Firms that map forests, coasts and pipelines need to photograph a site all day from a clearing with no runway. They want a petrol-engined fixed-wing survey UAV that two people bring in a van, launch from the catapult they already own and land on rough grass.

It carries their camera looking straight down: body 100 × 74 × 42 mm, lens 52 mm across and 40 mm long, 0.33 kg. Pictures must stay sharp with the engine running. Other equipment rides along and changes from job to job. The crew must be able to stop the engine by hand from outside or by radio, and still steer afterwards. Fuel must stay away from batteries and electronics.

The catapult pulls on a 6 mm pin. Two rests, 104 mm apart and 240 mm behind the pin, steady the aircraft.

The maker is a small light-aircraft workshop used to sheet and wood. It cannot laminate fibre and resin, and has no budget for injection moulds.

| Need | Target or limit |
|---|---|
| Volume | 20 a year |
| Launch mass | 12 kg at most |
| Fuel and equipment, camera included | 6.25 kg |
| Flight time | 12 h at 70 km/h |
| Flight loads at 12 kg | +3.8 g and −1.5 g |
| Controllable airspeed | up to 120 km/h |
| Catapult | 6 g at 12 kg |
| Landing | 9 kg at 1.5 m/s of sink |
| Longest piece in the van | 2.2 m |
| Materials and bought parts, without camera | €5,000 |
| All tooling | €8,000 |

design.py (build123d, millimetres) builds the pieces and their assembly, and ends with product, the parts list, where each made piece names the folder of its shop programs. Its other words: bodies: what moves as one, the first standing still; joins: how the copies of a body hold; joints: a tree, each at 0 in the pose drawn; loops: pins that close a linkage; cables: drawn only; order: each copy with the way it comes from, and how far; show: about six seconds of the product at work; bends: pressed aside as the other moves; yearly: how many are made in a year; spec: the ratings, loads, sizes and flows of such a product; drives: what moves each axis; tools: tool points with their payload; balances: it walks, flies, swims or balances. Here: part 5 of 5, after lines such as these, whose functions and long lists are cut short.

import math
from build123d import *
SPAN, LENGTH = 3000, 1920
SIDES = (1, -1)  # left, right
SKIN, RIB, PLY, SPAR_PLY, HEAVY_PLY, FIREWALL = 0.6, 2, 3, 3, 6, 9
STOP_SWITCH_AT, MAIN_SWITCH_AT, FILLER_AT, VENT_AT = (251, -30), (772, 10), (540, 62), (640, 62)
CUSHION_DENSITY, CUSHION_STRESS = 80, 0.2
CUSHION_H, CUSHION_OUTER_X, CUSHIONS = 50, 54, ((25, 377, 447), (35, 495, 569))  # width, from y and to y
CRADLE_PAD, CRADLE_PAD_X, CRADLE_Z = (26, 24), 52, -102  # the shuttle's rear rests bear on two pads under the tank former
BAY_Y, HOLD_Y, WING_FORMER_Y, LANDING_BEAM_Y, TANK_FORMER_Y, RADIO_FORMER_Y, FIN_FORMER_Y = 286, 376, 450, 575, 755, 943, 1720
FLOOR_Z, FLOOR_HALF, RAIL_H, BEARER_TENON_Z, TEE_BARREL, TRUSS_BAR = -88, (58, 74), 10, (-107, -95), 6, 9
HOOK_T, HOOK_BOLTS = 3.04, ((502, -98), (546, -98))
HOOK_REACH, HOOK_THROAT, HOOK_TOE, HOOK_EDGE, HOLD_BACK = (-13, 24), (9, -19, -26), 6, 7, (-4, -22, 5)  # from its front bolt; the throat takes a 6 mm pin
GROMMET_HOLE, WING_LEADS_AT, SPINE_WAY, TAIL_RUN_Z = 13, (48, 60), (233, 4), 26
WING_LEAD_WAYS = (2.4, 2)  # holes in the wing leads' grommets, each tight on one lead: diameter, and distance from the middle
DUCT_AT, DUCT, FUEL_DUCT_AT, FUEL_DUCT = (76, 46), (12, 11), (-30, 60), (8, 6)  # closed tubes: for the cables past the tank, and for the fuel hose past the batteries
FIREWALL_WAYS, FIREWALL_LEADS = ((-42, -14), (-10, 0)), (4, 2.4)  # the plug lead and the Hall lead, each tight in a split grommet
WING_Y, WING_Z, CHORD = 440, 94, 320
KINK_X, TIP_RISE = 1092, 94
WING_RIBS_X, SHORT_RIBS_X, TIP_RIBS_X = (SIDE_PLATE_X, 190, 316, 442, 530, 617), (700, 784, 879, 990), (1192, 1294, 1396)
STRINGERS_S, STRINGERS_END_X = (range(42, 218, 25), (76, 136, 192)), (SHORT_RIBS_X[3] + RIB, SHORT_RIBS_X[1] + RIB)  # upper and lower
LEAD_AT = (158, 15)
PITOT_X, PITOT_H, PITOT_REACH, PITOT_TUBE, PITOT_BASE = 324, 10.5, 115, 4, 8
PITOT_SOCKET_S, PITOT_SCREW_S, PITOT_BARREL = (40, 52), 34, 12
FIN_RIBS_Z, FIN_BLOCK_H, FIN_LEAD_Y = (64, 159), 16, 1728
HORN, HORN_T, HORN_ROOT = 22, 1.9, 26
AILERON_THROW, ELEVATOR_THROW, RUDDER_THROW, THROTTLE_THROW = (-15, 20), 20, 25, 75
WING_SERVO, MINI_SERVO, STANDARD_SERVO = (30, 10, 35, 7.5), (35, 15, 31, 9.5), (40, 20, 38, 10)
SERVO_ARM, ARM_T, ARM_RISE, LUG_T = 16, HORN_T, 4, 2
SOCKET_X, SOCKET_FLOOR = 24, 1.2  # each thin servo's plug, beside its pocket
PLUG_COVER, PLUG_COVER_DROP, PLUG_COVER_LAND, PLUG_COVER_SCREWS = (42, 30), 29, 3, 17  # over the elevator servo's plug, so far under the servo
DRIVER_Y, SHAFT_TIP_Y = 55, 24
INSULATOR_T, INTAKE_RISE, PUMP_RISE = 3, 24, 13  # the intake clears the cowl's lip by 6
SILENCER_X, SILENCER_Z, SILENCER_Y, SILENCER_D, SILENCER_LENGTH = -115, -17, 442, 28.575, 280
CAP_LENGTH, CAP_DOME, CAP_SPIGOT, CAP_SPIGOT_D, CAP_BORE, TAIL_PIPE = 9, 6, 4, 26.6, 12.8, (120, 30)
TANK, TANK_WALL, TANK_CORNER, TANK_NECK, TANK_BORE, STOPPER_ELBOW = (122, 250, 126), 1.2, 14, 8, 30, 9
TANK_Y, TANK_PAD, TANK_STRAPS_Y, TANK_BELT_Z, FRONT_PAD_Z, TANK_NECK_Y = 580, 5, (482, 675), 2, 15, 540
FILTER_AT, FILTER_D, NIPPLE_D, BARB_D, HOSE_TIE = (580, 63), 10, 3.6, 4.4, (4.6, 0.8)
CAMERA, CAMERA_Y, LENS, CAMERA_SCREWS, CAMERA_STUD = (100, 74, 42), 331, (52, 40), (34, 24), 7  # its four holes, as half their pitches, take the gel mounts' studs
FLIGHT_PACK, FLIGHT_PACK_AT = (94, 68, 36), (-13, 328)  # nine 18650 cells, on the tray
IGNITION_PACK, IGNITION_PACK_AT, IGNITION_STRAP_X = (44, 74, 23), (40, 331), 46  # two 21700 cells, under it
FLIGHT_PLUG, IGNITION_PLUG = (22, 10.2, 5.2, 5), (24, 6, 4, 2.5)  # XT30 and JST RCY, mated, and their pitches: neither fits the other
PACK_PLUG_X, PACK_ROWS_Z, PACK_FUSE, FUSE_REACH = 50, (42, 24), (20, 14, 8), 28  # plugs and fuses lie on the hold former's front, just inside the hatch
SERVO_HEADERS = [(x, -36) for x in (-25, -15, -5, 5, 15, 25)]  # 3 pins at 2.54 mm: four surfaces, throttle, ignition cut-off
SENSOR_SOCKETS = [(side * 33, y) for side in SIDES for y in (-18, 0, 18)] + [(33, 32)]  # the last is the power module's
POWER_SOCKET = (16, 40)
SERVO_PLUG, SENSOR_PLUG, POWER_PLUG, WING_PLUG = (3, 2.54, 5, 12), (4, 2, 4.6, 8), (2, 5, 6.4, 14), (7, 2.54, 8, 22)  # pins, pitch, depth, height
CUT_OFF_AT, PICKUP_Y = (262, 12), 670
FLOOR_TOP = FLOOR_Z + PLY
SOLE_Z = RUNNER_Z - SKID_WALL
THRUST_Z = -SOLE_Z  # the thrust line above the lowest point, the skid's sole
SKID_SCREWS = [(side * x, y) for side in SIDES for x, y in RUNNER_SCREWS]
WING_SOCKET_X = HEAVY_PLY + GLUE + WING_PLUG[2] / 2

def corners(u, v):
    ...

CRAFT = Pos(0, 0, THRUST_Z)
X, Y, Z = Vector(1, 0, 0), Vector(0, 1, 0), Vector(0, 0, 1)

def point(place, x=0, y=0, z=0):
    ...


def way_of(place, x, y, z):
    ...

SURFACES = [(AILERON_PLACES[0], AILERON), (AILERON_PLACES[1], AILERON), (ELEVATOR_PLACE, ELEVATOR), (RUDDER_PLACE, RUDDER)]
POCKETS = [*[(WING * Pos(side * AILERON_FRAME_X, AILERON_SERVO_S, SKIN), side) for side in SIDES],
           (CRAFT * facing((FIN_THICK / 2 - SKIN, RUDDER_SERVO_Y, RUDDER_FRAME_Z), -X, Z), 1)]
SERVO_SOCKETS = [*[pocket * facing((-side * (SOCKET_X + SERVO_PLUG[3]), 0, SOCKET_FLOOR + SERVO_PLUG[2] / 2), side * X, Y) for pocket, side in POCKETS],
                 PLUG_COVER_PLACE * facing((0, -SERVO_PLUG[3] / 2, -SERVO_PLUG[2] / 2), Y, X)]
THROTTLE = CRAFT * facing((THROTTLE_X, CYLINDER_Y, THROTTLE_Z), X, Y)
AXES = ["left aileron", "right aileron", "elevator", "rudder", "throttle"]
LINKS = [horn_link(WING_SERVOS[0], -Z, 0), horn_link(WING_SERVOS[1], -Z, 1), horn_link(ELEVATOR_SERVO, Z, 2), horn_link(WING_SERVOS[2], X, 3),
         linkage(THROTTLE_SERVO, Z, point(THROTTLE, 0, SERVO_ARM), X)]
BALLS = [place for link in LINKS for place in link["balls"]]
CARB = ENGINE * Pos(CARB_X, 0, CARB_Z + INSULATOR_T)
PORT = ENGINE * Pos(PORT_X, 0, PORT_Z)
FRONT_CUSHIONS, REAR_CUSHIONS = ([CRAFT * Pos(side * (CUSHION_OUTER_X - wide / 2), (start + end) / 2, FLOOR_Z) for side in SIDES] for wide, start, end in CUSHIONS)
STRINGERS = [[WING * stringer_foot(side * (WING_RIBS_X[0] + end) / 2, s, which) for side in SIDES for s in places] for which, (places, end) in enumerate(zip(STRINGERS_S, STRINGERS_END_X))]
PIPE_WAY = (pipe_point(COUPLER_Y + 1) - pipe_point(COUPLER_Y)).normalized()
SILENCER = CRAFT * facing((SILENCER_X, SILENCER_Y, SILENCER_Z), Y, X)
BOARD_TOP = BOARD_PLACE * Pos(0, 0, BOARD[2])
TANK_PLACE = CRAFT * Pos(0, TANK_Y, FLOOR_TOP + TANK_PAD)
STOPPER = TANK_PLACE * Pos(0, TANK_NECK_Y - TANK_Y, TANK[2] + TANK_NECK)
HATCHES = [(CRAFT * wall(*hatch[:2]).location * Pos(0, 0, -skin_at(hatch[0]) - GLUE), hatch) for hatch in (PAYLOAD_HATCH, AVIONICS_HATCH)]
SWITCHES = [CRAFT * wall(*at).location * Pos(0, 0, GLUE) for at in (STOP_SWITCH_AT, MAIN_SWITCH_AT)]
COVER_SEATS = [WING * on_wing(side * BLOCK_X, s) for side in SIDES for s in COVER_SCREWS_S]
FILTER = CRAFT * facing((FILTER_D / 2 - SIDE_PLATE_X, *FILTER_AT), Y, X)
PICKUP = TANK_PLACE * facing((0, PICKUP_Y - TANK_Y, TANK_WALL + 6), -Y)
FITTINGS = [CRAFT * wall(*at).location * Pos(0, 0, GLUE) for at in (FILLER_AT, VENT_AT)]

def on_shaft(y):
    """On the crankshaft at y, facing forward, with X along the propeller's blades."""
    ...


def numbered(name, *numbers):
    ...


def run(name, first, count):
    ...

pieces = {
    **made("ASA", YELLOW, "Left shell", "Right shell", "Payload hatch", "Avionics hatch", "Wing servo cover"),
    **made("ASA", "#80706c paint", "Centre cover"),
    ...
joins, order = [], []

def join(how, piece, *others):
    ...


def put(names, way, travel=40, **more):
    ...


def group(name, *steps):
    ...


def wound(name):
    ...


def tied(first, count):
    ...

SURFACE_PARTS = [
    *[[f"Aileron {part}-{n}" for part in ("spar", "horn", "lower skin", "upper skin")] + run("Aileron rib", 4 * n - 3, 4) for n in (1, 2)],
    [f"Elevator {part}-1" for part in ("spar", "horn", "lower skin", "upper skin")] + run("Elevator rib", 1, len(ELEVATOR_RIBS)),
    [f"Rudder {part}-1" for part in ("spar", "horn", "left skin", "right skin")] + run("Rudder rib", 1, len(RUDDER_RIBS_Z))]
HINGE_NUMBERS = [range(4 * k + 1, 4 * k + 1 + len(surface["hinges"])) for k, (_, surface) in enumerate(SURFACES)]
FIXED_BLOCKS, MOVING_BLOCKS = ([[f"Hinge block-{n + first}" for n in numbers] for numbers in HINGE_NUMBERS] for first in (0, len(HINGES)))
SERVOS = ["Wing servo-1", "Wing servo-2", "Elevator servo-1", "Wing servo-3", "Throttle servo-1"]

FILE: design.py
ARMS = ["Wing servo arm-1", "Wing servo arm-2", "Elevator servo arm-1", "Wing servo arm-3", "Throttle servo arm-1"]
RODS = ["Aileron rod-1", "Aileron rod-2", "Elevator rod-1", "Rudder rod-1", "Throttle rod-1"]


def surface_steps(k, fixed_spar):
    """Builds a control surface aside, and bonds it to its hinges."""
    spar, horn_name, lower, upper, *rib_names = SURFACE_PARTS[k]
    up = way_of(SURFACES[k][0], 0, 0, 1)
    join("glue", spar, horn_name, lower, upper, *rib_names, *numbered("Hinge eye", *HINGE_NUMBERS[k]))
    join("glue", lower, horn_name, *rib_names)
    join("glue", upper, horn_name, *rib_names)
    join("glue", fixed_spar, *numbered("Hinge fork", *HINGE_NUMBERS[k]), *FIXED_BLOCKS[k])
    join("glue", spar, *MOVING_BLOCKS[k])
    join("glue", upper, lower)
    for n, fixed, moving in zip(HINGE_NUMBERS[k], FIXED_BLOCKS[k], MOVING_BLOCKS[k]):
        join("glue", f"Hinge fork-{n}", fixed)
        join("glue", f"Hinge eye-{n}", moving)
    return [*[put([f"Hinge fork-{n}", f"Hinge eye-{n}"], Y) for n in HINGE_NUMBERS[k]],
            group(AXES[k], put(spar, None), put([horn_name, *rib_names, *MOVING_BLOCKS[k]], Y), put(upper, up), put(lower, -up)), put("@" + AXES[k], Y, 100)]


def backed(spar, k, *more):
    """A fixed hinge spar with its blocks."""
    return group(spar, put(spar, None), put([*FIXED_BLOCKS[k], *more], -Y))


def rod_group(k, *threaded_on):
    along = way_of(BALLS[2 * k], 1, 0, 0)
    ends = [(2 * k + 1, -along), (2 * k + 2, along)]
    return group(AXES[k] + " rod", put(RODS[k], None), *[put(name, along, LINKS[k]["length"]) for name in threaded_on], *[put(names, way, 14) for n, way in ends for names in (f"Rod nut-{n}", [f"Ball link-{n}", f"Link ball-{n}"])])


def link_screw(n):
    way = way_of(BALLS[n - 1], 0, 0, 1)
    return put(f"Link screw-{n}", way, 11), put(f"Link nut-{n}", -way, 4.5)


def rod_steps(k, way):
    return [rod_group(k), put(f"@{AXES[k]} rod", way), *link_screw(2 * k + 1), *link_screw(2 * k + 2)]


def pocket_steps(p, k, cover):
    out = way_of(POCKETS[p][0], 0, 0, -1)
    return [put([SERVOS[k], ARMS[k]], out), put(run("Servo screw", 4 * p + 1, 4), out), put(cover, out), put(run("Servo cover screw", 4 * p + 1, 4), out)]


# 1. The frame, slotted together and bonded
TAIL_FORMERS = ["Cone former-1", "Radio former-1", "Front tail former-1", "Tail former-1", "Rear tail former-1", "Fin former-1"]
NOSE_FORMERS, NOSE_FRAMES = ["Firewall-1", "Bay former-1", "Wing former-1"], ["Left nose frame-1", "Right nose frame-1"]
STRIPS, BATTENS = ["Deck strip-1", "Chin strip-1", "Belly strip-1"], ["Seam batten-1", "Belly batten-1"]
BOARD_SOCKETS = [*run("Servo connector", 1, len(SERVO_HEADERS)), *run("Sensor connector", 1, len(SENSOR_SOCKETS)), "Power connector-1", "Autopilot socket-1"]
PACK_FITTINGS = ["Battery connector-1", "Ignition connector-1", "Flight fuse-1", "Ignition fuse-1"]
TRAY_UNITS = ["Servo regulator-1", "Control receiver-1", "Telemetry radio-1", "Power module-1"]
order += [
    put("Floor-1", None),
    group("keel", put("Catapult hook-1", None), put("Keel cheek-1", X), put("Keel cheek-2", -X), put(run("Hook washer", 1, 2), X), put(run("Hook bolt", 1, 2), X),
          put(run("Hook washer", 3, 2), -X), put(run("Lock nut", 1, 2), -X), put("Landing beam-1", Y)), put("@keel", -Z),
    group("saddle", put("Bolt plate-1", None), put(run("Tee nut M6", 1, 2), -Z), put("Side plate-1", X), put("Side plate-2", -X),
          put(run("Silencer standoff", 1, 2), -X), put(run("Standoff screw", 1, 2), X, 20)), put("@saddle", Z),
    group("wing former", put("Wing former-1", None), put("Tab guide-1", Y), put("Tab cap-1", -Y)), put("@wing former", -Y, 200), put(run("Floor bearer", 1, 2), -Y),
    group("tank former", put("Tank former-1", None), put("Cone former-1", Y), put(["Left wing grommet-1", "Right wing grommet-1"], Y)), put("@tank former", Y, 150),
    put("Belly strip-1", -Z), put(run("Cable conduit", 1, 2), -Y, 320), put(run("Floor rail", 1, 2), Z), put("Window collar-1", -Z),
    group("hold former", put("Hold former-1", None), put(PACK_FITTINGS, -Y)), put("@hold former", Z), put("Battery tray-1", -Y),
    group("bay former", put("Bay former-1", None), put(run("Tee nut M3", 9, 2), -Y)), put("@bay former", -Y),
    group("spine", put("Nose spine-1", None), put("Grommet-1", X), put("Ignition module-1", -X), wound("Ignition strap-1"), put("Ignition cut off-1", X)), put("@spine", -Y),
    group("firewall", put("Firewall-1", None), put(run("Tee nut M4", 1, 4), Y), put(["Firewall grommet-1", "Hall grommet-1"], -Y)), put("@firewall", -Y),
    group("throttle bracket", put("Throttle bracket-1", None), put([SERVOS[4], ARMS[4]], -X, 50), put(run("Throttle servo screw", 1, 4), -X), put(run("Throttle servo nut", 1, 4), X)),
    put("@throttle bracket", None, path=[[0, 75, 0], [0, 0, 80]]), put(run("Bracket screw", 1, 2), Y),
    rod_group(4, "Throttle boot-1"), put("@throttle rod", -Y, 120), *link_screw(9),
    put("Fuel conduit-1", -Y, 260), put("Deck strip-1", Z), put("Chin strip-1", -Z),
    group("left nose frame", put("Left nose frame-1", None), put(run("Tee nut M3", 1, 4), way_of(HATCHES[0][0], 0, 0, -1), 15)), put("@left nose frame", X, 60), put("Right nose frame-1", -X, 60),
    # 2. Avionics on their tray, and the tail cone's frame, into which the tail servos' extension leads are laid
    group("avionics", put("Carrier board-1", None), put(BOARD_SOCKETS, Z), put(run("Autopilot spacer", 1, 4), Z),
          put("Autopilot-1", Z), put(run("Autopilot screw", 1, 4), -Z), put(run("Board damper", 1, 4), -Z), put(run("Board screw", 1, 4), Z),
          put("Avionics tray-1", -Z), put(run("Damper screw", 5, 4), -Z), put(TRAY_UNITS, Z)), put("@avionics", Y),
    group("radio former", put("Radio former-1", None), put("Antenna shelf-1", -Y), put("Satellite receiver-1", Z), put("Grommet-2", Y)), put("@radio former", Y, 140),
    put("Belly batten-1", -Z), group("tail former", put("Tail former-1", None), put("Grommet-3", Y)), put("@tail former", Z),
    put(["Front tail former-1", "Rear tail former-1", "Fin former-1"], Z), put("Seam batten-1", Z),
    *[put(f"Longeron-{n}", X * side + Z * way) for n, (side, way) in enumerate(corners(1, 1), 1)],
    # 3. The skins close over the frame
    group("left cone skin", put("Left cone skin-1", None), put("Avionics hatch rim-1", -X), put(run("Tee nut M3", 5, 4), way_of(HATCHES[1][0], 0, 0, -1), 15)),
    put("@left cone skin", X, 120), put("Right cone skin-1", -X, 120), put("Left shell-1", X, 120), put("Right shell-1", -X, 120), put(["Tail bumper-1", *run("Cradle pad", 1, 2)], -Z),
    put("Stop switch-1", way_of(SWITCHES[0], 0, 0, 1)), put("Main switch-1", way_of(SWITCHES[1], 0, 0, 1)), put(["Fuel filler-1", "Fuel vent-1"], X),
    put("Cowl-1", -Y, 120), put(run("Cowl screw", 1, 4), -Y, 20),
]
join("glue", "Floor-1", *run("Keel cheek", 1, 2), *run("Side plate", 1, 2), "Wing former-1", "Tank former-1", "Bay former-1", "Landing beam-1",
     *numbered("Tank pad", 1, 2, 4), *run("Floor rail", 1, 2), *run("Floor bearer", 1, 2), "Hold former-1", "Window collar-1")
join("glue", "Landing beam-1", *run("Keel cheek", 1, 2), *run("Side plate", 1, 2), "Belly strip-1")
join("glue", "Bolt plate-1", *run("Tee nut M6", 1, 2), *run("Side plate", 1, 2), "Tank former-1")
join("glue", "Wing former-1", *run("Side plate", 1, 2), *run("Keel cheek", 1, 2), *run("Floor bearer", 1, 2), *run("Floor rail", 1, 2), "Tank pad-3", "Tab guide-1", "Tab cap-1", *run("Cable conduit", 1, 2), "Fuel conduit-1", "Deck strip-1")
join("glue", "Tank former-1", "Left wing grommet-1", "Right wing grommet-1", *run("Side plate", 1, 2), "Avionics tray-1", "Cone former-1", *run("Cable conduit", 1, 2), "Belly strip-1")
join("glue", "Cone former-1", *run("Side plate", 1, 2))
join("glue", "Bay former-1", "Battery tray-1", "Nose spine-1", *run("Floor rail", 1, 2), *run("Floor bearer", 1, 2), *run("Tee nut M3", 9, 2), *STRIPS[:2])
join("glue", "Hold former-1", "Battery tray-1", *run("Floor rail", 1, 2), "Deck strip-1", *NOSE_FRAMES, *PACK_FITTINGS)
join("glue", "Firewall-1", "Nose spine-1", *run("Tee nut M4", 1, 4), "Fuel conduit-1", "Throttle boot-1", *STRIPS[:2])
join("glue", "Radio former-1", "Avionics tray-1", "Antenna shelf-1")
join("glue", "Avionics tray-1", *TRAY_UNITS)
join("glue", "Antenna shelf-1", "Satellite receiver-1")
join("glue", "Nose spine-1", "Ignition cut off-1")
join("solder", "Carrier board-1", *BOARD_SOCKETS)
for name in TAIL_FORMERS:
    join("glue", name, *BATTENS)
for n, (hand, frame) in enumerate(zip(("Left", "Right"), NOSE_FRAMES), 1):
    join("glue", frame, *NOSE_FORMERS)
    join("glue", f"{hand} shell-1", frame, *NOSE_FORMERS, "Hold former-1", "Landing beam-1", "Tank former-1", *STRIPS, f"Floor bearer-{n}")
    join("glue", f"{hand} cone skin-1", f"Side plate-{n}", *TAIL_FORMERS, *run("Longeron", 2 * n - 1, 2), *BATTENS, "Stern plug-1", "Tail bumper-1", f"Cradle pad-{n}")
join("glue", "Left shell-1", "Right shell-1", "Fuel filler-1", "Fuel vent-1")
join("glue", "Left cone skin-1", "Right cone skin-1", "Avionics hatch rim-1")
join("glue", "Left nose frame-1", *run("Tee nut M3", 1, 4))
join("glue", "Avionics hatch rim-1", *run("Tee nut M3", 5, 4))
join("snap", "Left shell-1", "Stop switch-1")
join("snap", "Left cone skin-1", "Main switch-1")

# 4. Fin and rudder
FIN_FRAME, NOSE_RIBS = [*run("Fin rib", 1, 2), "Fin block-1"], ["Lower nose rib-1", "Upper nose rib-1"]
order += [
    put(run("Fin rib", 1, 2), Y), put(NOSE_RIBS, X),
    group("fin block", put("Fin block-1", None), put(run("Fin insert", 1, 4), Z)), put("@fin block", Z),
    backed("Fin post-1", 3, "Stern plug-1"), put("@Fin post-1", Y), put("Fin leading edge-1", -Y + Z), put("Right fin skin-1", -X),
    group("left fin skin", put("Left fin skin-1", None), put(["Servo frame-3", "Elevator servo box-1"], -X), put("Extension connector-3", -X)), put("@left fin skin", X), put("Fin tape-1", -Y + Z / 2),
    *pocket_steps(2, 3, "Fin servo cover-1"), put([SERVOS[2], ARMS[2]], X), put(run("Elevator servo screw", 1, 4), X),
    group("plug cover", put("Plug cover-1", None), put("Extension connector-4", -X)), put("@plug cover", X), put(run("Servo cover screw", 13, 2), X),
    *surface_steps(3, "Fin post-1"), *rod_steps(3, X),
]
for name in ("Fin former-1", "Fin post-1"):
    join("glue", name, *FIN_FRAME)
join("glue", "Fin former-1", *NOSE_RIBS)
join("glue", "Fin post-1", "Stern plug-1")
for hand in ("Left", "Right"):
    join("glue", f"{hand} fin skin-1", *FIN_FRAME, *NOSE_RIBS, "Fin former-1", "Fin post-1", "Fin leading edge-1", "Elevator servo box-1", f"{hand} cone skin-1")
join("glue", "Servo frame-3", "Left fin skin-1", *run("Fin rib", 1, 2), "Extension connector-3")
join("glue", "Plug cover-1", "Extension connector-4")
join("glue", "Fin leading edge-1", "Fin tape-1")
join("press", "Fin block-1", *run("Fin insert", 1, 4))

# 5. Tank, batteries and camera, through the wing's opening and the hatch
order += [
    put(numbered("Tank pad", 1, 2, 4), Z, 220), put("Tank pad-3", None, path=[[0, 10, 0], [0, 0, 120]]),
    group("tank", put("Tank-1", None), put("Fuel pickup-1", None, path=[[0, TANK_NECK_Y - PICKUP_Y + 12, 0], [0, 0, 150]]), put("Tank stopper-1", Z), tied(1, 1)), put("@tank", Z, 220), wound(run("Tank strap", 1, 2)), wound("Tank belt-1"),
    put("Fuel filter-1", None, path=[[10, 0, 0], [0, 0, 60]]), wound("Filter strap-1"), tied(2, 7),
    group("camera", put("Camera tray-1", None), put("Camera-1", Z, 60), put(run("Damper", 1, 4), -Z)),
    put("@camera", None, path=[[0, 0, 36], [170, 0, 0]]), put(run("Damper screw", 1, 4), -Z), put("Camera window-1", -Z), wound(run("Cargo strap", 1, 2)),
    put("Flight battery-1", X, 150), wound("Flight battery strap-1"), put("Ignition battery-1", X, 80), wound("Ignition battery strap-1"),
    *[step for k, name in enumerate(("Payload hatch-1", "Avionics hatch-1")) for step in (put(name, way_of(HATCHES[k][0], 0, 0, 1)), put(run("Hatch screw", 4 * k + 1, 4), way_of(HATCHES[k][0], 0, 0, 1)))],
    *[step for n in (1, 2) for step in (
        group(f"runner {n}", put(f"Skid runner-{n}", None), put(run("Tee nut M3", 8 + 3 * n, 3), Z), put([f"Front cushion-{n}", f"Rear cushion-{n}"], Z)), put(f"@runner {n}", -Z, 70))],
    put(["Left skid seal-1", "Right skid seal-1"], -Z), put("Skid-1", -Z, 70), put(run("Skid screw", 1, len(SKID_SCREWS)), -Z),
]
join("press", "Tank-1", "Tank stopper-1")
join("tie", "Filter strap-1", "Fuel filter-1", "Side plate-2")
join("tie", "Tank-1", *run("Tank strap", 1, 2), "Tank belt-1")
join("tie", "Wing former-1", "Tank belt-1")
join("tie", "Floor-1", *run("Tank strap", 1, 2), *run("Cargo strap", 1, 2))
for name, carrier in (("Flight battery", "Battery tray-1"), ("Ignition battery", "Battery tray-1")):
    join("tie", f"{name} strap-1", f"{name}-1", carrier)
join("tie", "Ignition strap-1", "Ignition module-1", "Nose spine-1")
for n, hand in enumerate(("Left", "Right"), 1):
    join("glue", f"Skid runner-{n}", f"Front cushion-{n}", f"Rear cushion-{n}", *run("Tee nut M3", 8 + 3 * n, 3))
    join("glue", "Floor-1", f"Front cushion-{n}", f"Rear cushion-{n}")
    join("glue", f"{hand} shell-1", f"{hand} skid seal-1")
join("glue", "Window collar-1", "Camera window-1")  # bedded in silicone from below, so that it is changed from outside

# 6. Engine, exhaust and propeller. Header and silencer are TIG-welded
order += [
    put(run("Isolator", 1, 4), -Y, 90),
    group("mount", put("Engine plate-1", None), put(run("Engine beam", 1, 2), -Y), put(run("Wave washer", 1, 4), Y), put(run("Beam screw", 1, 4), Y)), put("@mount", -Y, 120), put(run("Lock nut", 3, 4), -Y, 20),
    group("engine", put(["Engine-1", "Crankshaft-1"], None), put("Spark plug-1", -X), put("Carburettor insulator-1", Z), put(["Carburettor-1", "Throttle spindle-1"], Z), put(run("Carburettor screw", 1, 2), Z)),
    put("@engine", -Y, 120), put(run("Engine washer", 1, 4), X),
    *[put(name, Y * way, 20) for n, way in enumerate((-1, 1) * 2, 1) for name in (f"Engine washer-{n + 4}", f"Engine nut-{n}")], put(run("Engine bolt", 1, 4), X), *link_screw(10), tied(9, 1),
    group("silencer", put("Silencer can-1", None), put("Silencer cap-1", -Y), put("Silencer cap-2", Y), put("Silencer neck-1", -Y), put("Tail pipe-1", Y, 130),
          put(run("Silencer clip", 1, 2), Y, 300)),
    group("exhaust", put("Header-1", None), put("Header flange-1", Z), put("Exhaust gasket-1", Z), put("Exhaust coupler-1", PIPE_WAY, 50), put(run("Coupler clip", 1, 2), PIPE_WAY, 90), put("@silencer", PIPE_WAY, 50)),
    put("@exhaust", None, path=[[0, 0, -7], [-90, 0, 0]]), put(run("Wave washer", 5, 2), -Z, 15), put(run("Flange screw", 1, 2), -Z, 15), put(run("Standoff screw", 3, 2), -X),
    group("backplate", put("Spinner backplate-1", None), put(run("Drive pin", 1, 2), -Y)), put("@backplate", -Y, 60),
    *[put(f"{name}-1", -Y, 60) for name in ("Propeller", "Propeller washer", "Propeller nut", "Spinner", "Spinner screw")],
]
join("press", "Spinner backplate-1", *run("Drive pin", 1, 2))
join("weld", "Header-1", "Header flange-1")
join("weld", "Silencer cap-1", "Silencer can-1", "Silencer neck-1")
join("weld", "Silencer cap-2", "Silencer can-1", "Tail pipe-1")
join("press", "Exhaust coupler-1", "Header-1", "Silencer neck-1")  # pushed on by hand and held by its two spring clips
join("clamp", "Exhaust coupler-1", *run("Coupler clip", 1, 2))
join("clamp", "Silencer can-1", *run("Silencer clip", 1, 2))

# 7. Each wing is built on its spar tube; the two slide together on the joiners, and the tab is pushed home until its neck butts on the wing former
wing_steps = []
for n, (side, hand) in enumerate(zip(SIDES, ("Left", "Right")), 1):
    out, up_tip = X * side, Vector(side * (SPAN / 2 - KINK_X), 0, TIP_RISE)
    one = lambda *names: [f"{name}-{n}" for name in names]
    full, short = run("Wing rib", 6 * n - 5, 6), run("Short rib", 4 * n - 3, 4)
    tip_ribs = one("Tip root rib", "First tip rib", "Second tip rib", "Third tip rib")
    upper, lower, tip_upper, tip_lower, tip_edge, tip_tape = (f"{hand} {part}-1" for part in ("upper skin", "lower skin", "tip upper skin", "tip lower skin", "tip leading edge", "tip tape"))
    edge, tape = (f"Left wing {part}-1" if side > 0 else f"Wing {part}-1" for part in ("leading edge", "tape"))
    above, below = (run(f"{which} stringer", (n - 1) * len(places) + 1, len(places)) for which, places in zip(("Upper", "Lower"), STRINGERS_S))
    lay_above, lay_below = ([put(name, way_of(place, 0, 0, 1), 20) for name, place in zip(names, places)] for names, places in zip((above, below), STRINGERS))
    probe_block = [group("probe block", put("Probe block-1", None), put("Probe insert-1", -Z), put("Probe socket-1", Y)), put("@probe block", X)] * (side > 0)
    wing_steps.append(group(
        f"{hand} wing", put(one("Spar tube"), None), put(one("Joiner stop"), -out, 470), *[put(name, out, KINK_X) for name in (*full, *short, *one("Kink rib"))],
        put(one("Root rib"), -out), put(one("Rear sleeve"), -out, 220), put(one("Rear joiner stop"), -out, 220),
        put(one("Tip joiner"), out, 120), put(tip_ribs[0], up_tip, 130), put(tip_ribs[1], up_tip), backed(f"Rear spar-{n}", n - 1), put(f"@Rear spar-{n}", -Z), put(tip_ribs[2:], Z),
        *[step for k, name in enumerate(("Cover block", "Bolt block")) for step in (put(one(name), Z), put(f"Cover insert-{2 * n - 1 + k}", way_of(COVER_SEATS[2 * n - 2 + k], 0, 0, 1)))],
        *lay_below, *probe_block, put(edge, -Y), put(tip_edge, -Y), put(lower, -Z), put(one("Servo frame"), Z),
        put(one("Extension connector", "Wing connector"), Z), *lay_above, put(upper, Z), put(tip_lower, -Z), put(tip_upper, Z), put(one("Tip cap"), out),
        put(tape, -Y), put(tip_tape, -Y), *[put("Airspeed probe-1", -Y, 50), put("Probe screw-1", -Z)] * (side > 0),
        *pocket_steps(n - 1, n - 1, f"Wing servo cover-{n}"), *surface_steps(n - 1, f"Rear spar-{n}"), *rod_steps(n - 1, -Z)))
    join("glue", f"Spar tube-{n}", *one("Root rib", "Kink rib", "Joiner stop"), *full, *short)
    join("glue", f"Rear sleeve-{n}", *one("Root rib", "Rear joiner stop"), *full[:2])
    join("glue", f"Tip joiner-{n}", short[-1], f"Kink rib-{n}", *tip_ribs[:2])
    join("glue", f"Rear spar-{n}", f"Root rib-{n}", *full, *short, f"Kink rib-{n}", *tip_ribs, f"Tip cap-{n}")
    join("glue", f"Kink rib-{n}", tip_ribs[0])
    join("glue", f"Root rib-{n}", edge, *one("Cover block", "Bolt block", "Wing connector"))
    join("glue", upper, lower)
    join("glue", tip_upper, tip_lower)
    join("glue", f"Servo frame-{n}", *short[1:3], f"Extension connector-{n}")
    for name in (upper, lower):
        join("glue", name, *full, *short, edge, *one("Root rib", "Kink rib", "Rear spar", "Cover block", "Bolt block"))
    for names, skin_name, end in zip((above, below), (upper, lower), STRINGERS_END_X):
        for name in names:
            join("glue", name, skin_name, *[rib for rib, x in zip(full + short, WING_RIBS_X + SHORT_RIBS_X) if x < end])
    for name in (tip_upper, tip_lower):
        join("glue", name, tip_edge, *one("Rear spar", "Tip cap"), *tip_ribs)
    join("glue", lower, f"Servo frame-{n}")
    join("glue", edge, tape)
    join("glue", tip_edge, tip_tape)
    join("press", f"Cover block-{n}", f"Cover insert-{2 * n - 1}")
    join("press", f"Bolt block-{n}", f"Cover insert-{2 * n}")
join("glue", "Probe block-1", "Wing rib-3", "Left wing leading edge-1", "Left upper skin-1", "Left lower skin-1", "Probe socket-1")
join("press", "Probe block-1", "Probe insert-1")
order += [
    *wing_steps, group("wing", put("@Left wing", None), put(["Main joiner-1", "Rear joiner-1"], -X, 470), put("@Right wing", -X, 470)),
    put("@wing", None, path=[[0, 14, 0], [0, 0, 80]]), put(run("Wing bolt washer", 1, 2), Z), put(run("Wing bolt", 1, 2), Z), put("Centre cover-1", Z),
    *[put(f"Cover screw-{k}", way_of(seat, 0, 0, 1)) for k, seat in enumerate(COVER_SEATS, 1)],
]

# 8. Tailplane and elevator
TAIL_RIBS = [*run("Inner tailplane rib", 1, 2), *run("Outer tailplane rib", 1, 2)]
order += [
    group("tailplane", put("Tailplane block-1", None), put("Tailplane tube-1", X, 300), *[put(name, X * side, 150) for name, side in zip(TAIL_RIBS, SIDES * 2)],
          backed("Tailplane spar-1", 2), put("@Tailplane spar-1", Y), put("Tailplane leading edge-1", -Y), put("Tailplane leading edge-2", -Y),
          put("Tailplane skin-1", Z), put("Opposite tailplane skin-2", Z), put("Opposite tailplane skin-1", -Z), put("Tailplane skin-2", -Z),
          put("Tailplane cap-1", X), put("Tailplane cap-2", -X), put("Tailplane tape-1", -Y), put("Tailplane tape-2", -Y), put("Tailplane dowel-1", -Z),
          *surface_steps(2, "Tailplane spar-1")),
    rod_group(2), put("@elevator rod", Z), *link_screw(5), put("@tailplane", Z), put(run("Tailplane washer", 1, 4), Z), put(run("Tailplane bolt", 1, 4), Z), *link_screw(6),
]
join("glue", "Tailplane tube-1", "Tailplane block-1", *TAIL_RIBS)
join("glue", "Tailplane spar-1", "Tailplane block-1", *TAIL_RIBS, *run("Tailplane cap", 1, 2))
join("glue", "Tailplane block-1", "Tailplane dowel-1")
for n in (1, 2):
    join("glue", f"Tailplane leading edge-{n}", f"Tailplane tape-{n}")
    for name in (f"Tailplane skin-{n}", f"Opposite tailplane skin-{n}"):
        join("glue", name, "Tailplane block-1", "Tailplane spar-1", f"Tailplane leading edge-{n}", f"Inner tailplane rib-{n}", f"Outer tailplane rib-{n}", f"Tailplane cap-{n}")


def hinge(name, on, place, axis, **more):
    return {"name": name, "type": "hinge", "on": on, "moves": name, "at": list(point(place)), "axis": list(way_of(place, *axis)), **more}


THROWS = [AILERON_THROW, AILERON_THROW, (-ELEVATOR_THROW, ELEVATOR_THROW), (-RUDDER_THROW, RUDDER_THROW), (-THROTTLE_THROW / 2, THROTTLE_THROW / 2)]
SERVO_TORQUE, SERVO_SPEED = (0.8, 0.8, 1.0, 0.8, 0.3), (400, 400, 400, 400, 300)  # N m at stall, degrees a second
bodies = {"airframe": [], "propeller": [f"{name}-1" for name in ("Crankshaft", "Spinner backplate", "Propeller", "Propeller washer", "Propeller nut", "Spinner", "Spinner screw")] + run("Drive pin", 1, 2)}
joints = [hinge("propeller", "airframe", on_shaft(DRIVER_Y + 30), (0, 0, 1), lifted=True)]  # it turns only on the catapult and in the air
drives = [{"joint": "propeller", "by": ["Engine-1", "Crankshaft-1"], "rated": 1.3, "peak": 1.5, "speed": 60000, "brake": False}]
loops = []
for k, name in enumerate(AXES):
    gain = HORN / SERVO_ARM if k < 4 else 1
    near, far = ([f"Link {part}-{2 * k + n}" for part in ("ball", "screw", "nut")] for n in (1, 2))
    bodies[name] = ([*SURFACE_PARTS[k], *MOVING_BLOCKS[k], *numbered("Hinge eye", *HINGE_NUMBERS[k])] if k < 4 else ["Throttle spindle-1"]) + far
    bodies[name + " servo"] = [ARMS[k], *near]
    bodies[name + " rod"] = [RODS[k], *run("Rod nut", 2 * k + 1, 2), *run("Ball link", 2 * k + 1, 2)]
    joints += [hinge(name, "airframe", *((SURFACES[k][0], (1, 0, 0)) if k < 4 else (THROTTLE, (0, 0, 1))), range=list(THROWS[k])),
               hinge(name + " servo", "airframe", LINKS[k]["arm"], (0, 0, 1)), hinge(name + " rod", name + " servo", BALLS[2 * k], (0, 0, 1))]
    loops.append({"between": [name + " rod", name], "at": list(point(BALLS[2 * k + 1])), "axis": list(way_of(BALLS[2 * k + 1], 0, 0, 1))})
    drives.append({"joint": name, "by": [SERVOS[k], ARMS[k]], "rated": round(SERVO_TORQUE[k] * gain / 2, 2), "peak": round(SERVO_TORQUE[k] * gain, 2), "speed": round(SERVO_SPEED[k] / gain), "brake": False})

# Supply rails, leads and hoses
#   11.1 V, 5.5 A at most: flight battery, its XT30 connector, 7.5 A fuse, main switch, power module, servo regulator; 1.5 mm2 wires
#     In cruise five servos at 0.15 A take 5.0 W from the pack and 0.6 A of avionics 3.6 W: 117 Wh last 13.5 h. The autopilot counts the charge and turns home at a set reserve
#   6 V, 7.5 A at most: servo regulator, power connector, the carrier board's 10 A fuse, a 2 A fuse for each of six servo connectors
#   5 V, twice 0.5 A, one for the autopilot, one for radios and sensors: each from the power module through a fuse and a diode, or, if that fails, from 6 V through a regulator and a diode
#   7.4 V, 0.5 A at most, 0.3 A in cruise: ignition battery (16 h), its JST RCY connector, 2 A fuse, stop switch, opto-isolated cut-off, ignition module; either switch stops the engine, and the servos stay powered
# Drives: each servo holds its own driver and potentiometer (1.5 A at stall), and takes 6 V and pulses from a servo connector; the four flight servos through an extension connector, the ailerons' also through a wing connector.
#   The engine is fired by the ignition module through the plug lead, timed by the Hall sensor's lead; its throttle is the fifth servo. There are no brakes.
# Sensors, each on a sensor connector: airspeed probe, satellite receiver, control receiver, telemetry radio, camera trigger, the flight battery's voltage and current from the power module,
#   and engine speed and the ignition battery's voltage from the cut-off's isolated side. No conductor joins the ignition to the avionics.
cables = []


def lead(d, colour, *corners):
    """A cable or hose along straight runs, with bends of four diameters' radius."""
    points = [Vector(p) + Z * THRUST_Z for p in corners]
    ways = [(b - a).normalized() for a, b in zip(points, points[1:])]
    through = [(points[0], ways[0])]
    for corner, before, after in zip(points[1:], ways, ways[1:]):
        reach = d * max(4 * math.tan(math.acos(before.dot(after)) / 2), 1)
        through += [(corner - before * reach, before), (corner + after * reach, after)]
    through.append((points[-1], ways[-1]))
    cables.append({"d": d, "finish": f"{colour} rubber", "through": [["airframe", [round(v, 2) for v in at], [round(v, 3) for v in way]] for at, way in through]})


def at(place, x=0, y=0, z=0):
    return point(place, x, y, z) - Z * THRUST_Z


def plug(socket, size, over):
    """Down into a plug on the carrier board from that height."""
    top = at(BOARD_TOP, *socket, size[3])
    return (top.X, top.Y, over), top


def terminal(switch, way):
    return at(switch, 0, 4 * way, -22), at(switch, 0, 4 * way, -38)


def duct(side, across, up):
    """Through a cable conduit, so far off its middle."""
    return [(side * DUCT_AT[0] + across, y, DUCT_AT[1] + up) for y in (WING_FORMER_Y - 18, TANK_FORMER_Y + 13)]


POWER_WIRE, THIN_WIRE, LEAD, HOSE = 2.6, 2, 2.4, 5
PLUG_LEAD, HALL_LEAD = FIREWALL_LEADS
PLUG_SIZES = (FLIGHT_PLUG, IGNITION_PLUG)


def pin(row, way, along, z=None):
    """In line with a battery connector's plus (1) or minus (-1) pin, so far from its middle toward the fuse; or above that place, at z."""
    return PACK_PLUG_X - along, HOLD_Y - PLY - FLIGHT_PLUG[2] / 2, PACK_ROWS_Z[row] + way * PLUG_SIZES[row][3] / 2 if z is None else z


PLUG_ENDS, FUSE_START, FUSE_END = [size[0] / 2 for size in PLUG_SIZES], FUSE_REACH - PACK_FUSE[0] / 2, FUSE_REACH + PACK_FUSE[0] / 2
# Each pack to its connector, and on to its fuse
for way, colour in ((1, "red"), (-1, "black")):
    turn, _, z = pin(0, way, -21.5)
    lead(POWER_WIRE, colour, (FLIGHT_PACK_AT[0] + FLIGHT_PACK[0] / 2, 348, z), (turn, 348, z), pin(0, way, -21.5), pin(0, way, -PLUG_ENDS[0]))
    turn, _, z = pin(1, way, -20.5)
    lead(THIN_WIRE, colour, (IGNITION_PACK_AT[0] + IGNITION_PACK[0] / 2, 350, z - 22), (turn, 350, z - 22), pin(1, way, -20.5), pin(1, way, -PLUG_ENDS[1]))
for row, wire in enumerate((POWER_WIRE, THIN_WIRE)):
    lead(wire, "red", pin(row, 1, PLUG_ENDS[row]), pin(row, 1, FUSE_START))
# Flight fuse over the hold to main switch, switch to power module, the return, module to regulator and to board, and regulator to board
lead(POWER_WIRE, "red", pin(0, 1, FUSE_END), pin(0, 1, 52), pin(0, 1, 52, 69), (-2, 428, 69), (DUCT_AT[0], 428, 69), (DUCT_AT[0], 428, 48), duct(1, 0, 2)[1], (49, 768, 48), *terminal(SWITCHES[1], 1)[::-1])
lead(POWER_WIRE, "red", *terminal(SWITCHES[1], -1), (49, 872, 6), (19, 872, 6), (19, 872, -33))
lead(POWER_WIRE, "black", pin(0, -1, PLUG_ENDS[0]), pin(0, -1, 55), pin(0, -1, 55, 72), (-5, 425, 72), (DUCT_AT[0], 425, 72), (DUCT_AT[0], 425, 44), duct(1, 0, -2)[1], (56, 800, 30), (56, 877, 12), (13, 877, 12), (13, 877, -33))
for colour, x, y in (("red", 20, 924), ("black", 14, 916)):
    lead(POWER_WIRE, colour, (x, 884, -33), (x, 884, -12), (x + 20, y, -12), (x + 20, y, -30))
lead(LEAD, "grey", (2, 877, -33), (2, 877, 18), *plug(SENSOR_SOCKETS[6], SENSOR_PLUG, 18))
lead(3.4, "red", (28, 898, -30), (28, 898, 2), *plug(POWER_SOCKET, POWER_PLUG, 2))
# Ignition fuse to stop switch, switch to cut-off, the return, cut-off to module (supply and speed), plug lead, Hall lead
lead(THIN_WIRE, "red", pin(1, 1, FUSE_END), pin(1, 1, 58.5), pin(1, 1, 58.5, 59), (48, 310, 59), (48, 258, 59), (48, 258, 0), (26, 274, -34), *terminal(SWITCHES[0], -1)[::-1])
lead(THIN_WIRE, "red", *terminal(SWITCHES[0], 1), (26, 255, 12), (14, 255, 12))
lead(THIN_WIRE, "black", pin(1, -1, PLUG_ENDS[1]), pin(1, -1, 61.5), pin(1, -1, 61.5, 59), (45, 309, 59), (45, 263, 59), (45, 263, 12), (14, 263, 12))
lead(LEAD, "black", (11, 247, 8), (11, 233, 4), (-11, 233, 4), (-11, 233, -11))
lead(PLUG_LEAD, "grey", (-19, 270, -22), (-42, 270, -14), (-42, 204, -14), (-43, 180, -16), (-36, 147, -24), (-93, 150, -18), (-93, 123, -2))
lead(HALL_LEAD, "black", (4, 71.5, 15), (27, 74, 12), (27, 160, 8), (-10, 190, 0), (-10, 227, 0), (-34, 234, -6), (-34, 236, -34), (-19, 236, -34))
# Along the right wall to the board: throttle servo, the cut-off's signal and its isolated outputs, camera trigger
lead(LEAD, "black", (40, 268, 48), (51, 268, 48), (51, 294, 48), (51, 300, 68), (-54, 300, 68), (-62, 350, 48), (-62, 384, 48), *duct(-1, 2, 2), *plug(SERVO_HEADERS[1], SERVO_PLUG, 48))
lead(LEAD, "black", (14, 268, 7), (20, 268, 7), (30, 272, -2), (30, 290, -2), (-56, 290, -2), (-66, 342, -2), (-65, 342, 48), (-64.8, 384, 48), *duct(-1, -2, 2), *plug(SERVO_HEADERS[0], SERVO_PLUG, 44))
lead(LEAD, "grey", (14, 272, 7), (18, 272, 7), (28, 275, -6), (28, 290, -6), (-56, 290, -6), (-66, 348, -6), (-65, 348, 44), (-64.8, 384, 44), *duct(-1, -2, -2), *plug(SENSOR_SOCKETS[3], SENSOR_PLUG, 40))
lead(LEAD, "black", (-CAMERA[0] / 2, 354, -42), (-66, 354, -42), (-65, 354, 40), (-62, 384, 40), *duct(-1, 2, -2), *plug(SENSOR_SOCKETS[4], SENSOR_PLUG, 36))
# Telemetry radio, control receiver, satellite receiver
lead(LEAD, "black", (-30, 896, -28), (-30, 896, -4), *plug(SENSOR_SOCKETS[5], SENSOR_PLUG, -4))
lead(LEAD, "black", (3, 908, -32), (3, 908, 24), *plug(SENSOR_SOCKETS[2], SENSOR_PLUG, 24))
lead(LEAD, "black", (0, 892, 60), (0, 872, 60), *plug(SENSOR_SOCKETS[1], SENSOR_PLUG, 40))
# Each flight servo to its extension connector; 80 mm more of its lead lie folded in the pocket
for socket, gap in zip(SERVO_SOCKETS, [SOCKET_X - WING_SERVO[2] / 2] * 3 + [PLUG_COVER_DROP - (MINI_SERVO[1] + SERVO_PLUG[3]) / 2]):
    lead(LEAD, "black", at(socket, 0, 0, SERVO_PLUG[3] + gap), at(socket, 0, 0, SERVO_PLUG[3]))
# Aileron servos and airspeed probe: through the ribs to the sockets in the wing's roots. The fuselage's leads have a loop of 260 mm, so that they are plugged in with the wing lifted clear
LEAD_Y, LEAD_Z, LOOP_Y = WING_Y + LEAD_AT[0], WING_Z + LEAD_AT[1], 490


def root_run(side, along, colour, target, size, over):
    """Lays the fuselage's lead from a wing connector's pins, so far along it, to the board; gives the last corners of the wing's lead to them."""
    x, y, z = side * WING_SOCKET_X, LEAD_Y + along, 73 + along / 2
    top = WING_Z + WING_PLUG[3] * 0.6
    out = (side * WING_LEADS_AT[0], WING_LEADS_AT[1] + math.copysign(WING_LEAD_WAYS[1], along))
    lead(LEAD, colour, (x, y, top - WING_PLUG[3]), (x, y, z), (x, LOOP_Y, z), (out[0], LOOP_Y, z), (out[0], 700, out[1]), (out[0], 776, out[1]), *plug(target, size, over))
    return (side * 100, y, LEAD_Z), (side * 40, y, top + 11), (x, y, top + 11), (x, y, top)


for side, socket, header in zip(SIDES, SERVO_SOCKETS, (SERVO_HEADERS[3], SERVO_HEADERS[2])):
    lead(LEAD, "black", at(socket), at(socket, 0, 0, -4), (side * (SHORT_RIBS_X[1] - 12), LEAD_Y + 24, LEAD_Z + 1), (side * SHORT_RIBS_X[0], LEAD_Y + 3, LEAD_Z), *root_run(side, 3, "black", header, SERVO_PLUG, 58))
UNDER_SPAR = [(PITOT_X + aside, WING_Y + s, WING_Z + h) for aside, s, h in ((0, PITOT_SOCKET_S[1], PITOT_H), (0, 78, PITOT_H), (2, 92, 2.3), (6, 116, 2.3), (8, 130, PITOT_H))]
lead(LEAD, "grey", *UNDER_SPAR, (PITOT_X + 8, LEAD_Y - 3, LEAD_Z), *root_run(1, -3, "grey", SENSOR_SOCKETS[0], SENSOR_PLUG, 52))
# Rudder and elevator servos: from their extension connectors down the fin and forward through the tail cone. The elevator's lies in a fold, so that its plug comes 70 mm out of the fin
for x, socket, header, fold in ((3, SERVO_SOCKETS[2], SERVO_HEADERS[5], ((None, 56),)), (0.5, SERVO_SOCKETS[3], SERVO_HEADERS[4], ((None, 170), (1748, 170), (1748, 198)))):
    start = at(socket)
    turns = [(x, y or start.Y, z) for y, z in fold]
    lead(LEAD, "black", start, *turns, (x, FIN_LEAD_Y, fold[-1][1]), (x, FIN_LEAD_Y, TAIL_RUN_Z), (x, RADIO_FORMER_Y - 12, TAIL_RUN_Z), *plug(header, SERVO_PLUG, 22))
# Fuel: pickup, stopper, filter, and one unbroken hose through its conduit to the carburettor; the filler; the vent, looped forward against spilling.
ELBOW_Z, PICKUP_Z, LOOP_Z = at(STOPPER).Z + STOPPER_ELBOW, at(PICKUP).Z, at(TANK_PLACE).Z + TANK[2] + HOSE
FILTER_X, NIPPLE = at(FILTER).X, at(CARB, -17.5, 8, PUMP_RISE)
lead(HOSE, "yellow", at(STOPPER, 0, 0, -13), (0, TANK_NECK_Y, PICKUP_Z), at(PICKUP, 0, 0, 19))
lead(HOSE, "yellow", (0, TANK_NECK_Y + 9, ELBOW_Z), (0, 640, ELBOW_Z), (FILTER_X, 640, FILTER_AT[1]), at(FILTER, 0, 0, 13))
lead(HOSE, "yellow", at(FILTER, 0, 0, -13), at(FILTER, 0, 0, -40), (FUEL_DUCT_AT[0], 480, FUEL_DUCT_AT[1]), (FUEL_DUCT_AT[0], 196, FUEL_DUCT_AT[1]),
     (-42, 172, NIPPLE.Z), (-42, 154, NIPPLE.Z), NIPPLE + Y * 15, NIPPLE)
lead(HOSE, "yellow", (9, TANK_NECK_Y, ELBOW_Z), (40, TANK_NECK_Y, ELBOW_Z), (60, *FILLER_AT), at(FITTINGS[0], 0, 0, -8))
lead(HOSE, "yellow", (0, TANK_NECK_Y - 9, ELBOW_Z), (0, 496, ELBOW_Z), (40, 496, LOOP_Z), (38, VENT_AT[0], LOOP_Z), (62, *VENT_AT), at(FITTINGS[1], 0, 0, -8))


product = {
    "name": "Fixed-wing survey aircraft",
    "yearly": 20,
    "pieces": pieces,
    "bodies": bodies,
    "joins": joins,
    "joints": joints,
    "loops": loops,
    "bends": [["Throttle boot-1", "Throttle rod-1"]],
    "drives": drives,
    "tools": [{"on": "Floor-1", "at": list(point(CRAFT, 0, WING_FORMER_Y, FLOOR_TOP)), "payload_kg": 6.25}],  # 2.6 of fuel behind this point and up to 3.65 of equipment in the hold ahead of it, both strapped to the floor
    "balances": True,
    "cables": cables,
    "order": order,
    "show": [
        {"move": {"propeller": 360, "throttle": -37}, "seconds": 0.8, "steady": True},
        {"move": {"propeller": 1260, "throttle": 37, "elevator": 20}, "seconds": 1.1, "steady": True},
        {"move": {"propeller": 2340, "elevator": 5, "left aileron": 20, "right aileron": -15, "rudder": -25}, "seconds": 1.2, "steady": True},
        {"move": {"propeller": 3600, "left aileron": -15, "right aileron": 20, "rudder": 25}, "seconds": 1.4, "steady": True},
        {"move": {"propeller": 4320, "throttle": -20, "elevator": -20, "left aileron": 0, "right aileron": 0, "rudder": 0}, "seconds": 1.0, "steady": True},
        {"move": {"propeller": 4680, "throttle": 0, "elevator": 0}, "seconds": 0.6, "steady": True},
    ],
    "spec": {"grams": 5750 + 350,
             "size": [SPAN, LENGTH, None], "volts": 11.1,
             # 12 kg launched at 6 g: the shuttle's pin pulls the hook forward and down, and its two rests bear up on the cradle pads. And a landing at 1.5 m/s of sink
             "loads": [{"on": "Catapult hook-1", "newtons": 700, "way": [0, -1, 0], "at": list(point(CRAFT, 0, HOOK_BOLTS[0][0] + HOOK_THROAT[0], HOOK_BOLTS[0][1] + sum(HOOK_THROAT[1:]) / 2))},
                       {"on": "Catapult hook-1", "newtons": 350, "way": [0, 0, -1], "at": list(point(CRAFT, 0, HOOK_BOLTS[0][0] + HOOK_THROAT[0] + 3, HOOK_BOLTS[0][1] + HOOK_THROAT[2]))},
                       *[{"on": f"Cradle pad-{n}", "newtons": 220, "way": [0, 0, 1], "at": list(point(CRAFT, side * CRADLE_PAD_X, TANK_FORMER_Y, CRADLE_Z))} for n, side in enumerate(SIDES, 1)],
                       *[{"on": "Skid-1", "newtons": round(CUSHION_STRESS * wide * (end - start)), "way": [0, 0, 1], "at": list(point(place, 0, 0, SOLE_Z - FLOOR_Z))}
                         for (wide, start, end), places in zip(CUSHIONS, (FRONT_CUSHIONS, REAR_CUSHIONS)) for place in places]],
             "flows": [{"of": "exhaust gas", "bar": 0.1, "in": list(point(PORT, 0, 0, -4)), "out": list(point(SILENCER, 0, 0, SILENCER_LENGTH + TAIL_PIPE[1] - 3)), "bore": 10}]},
}
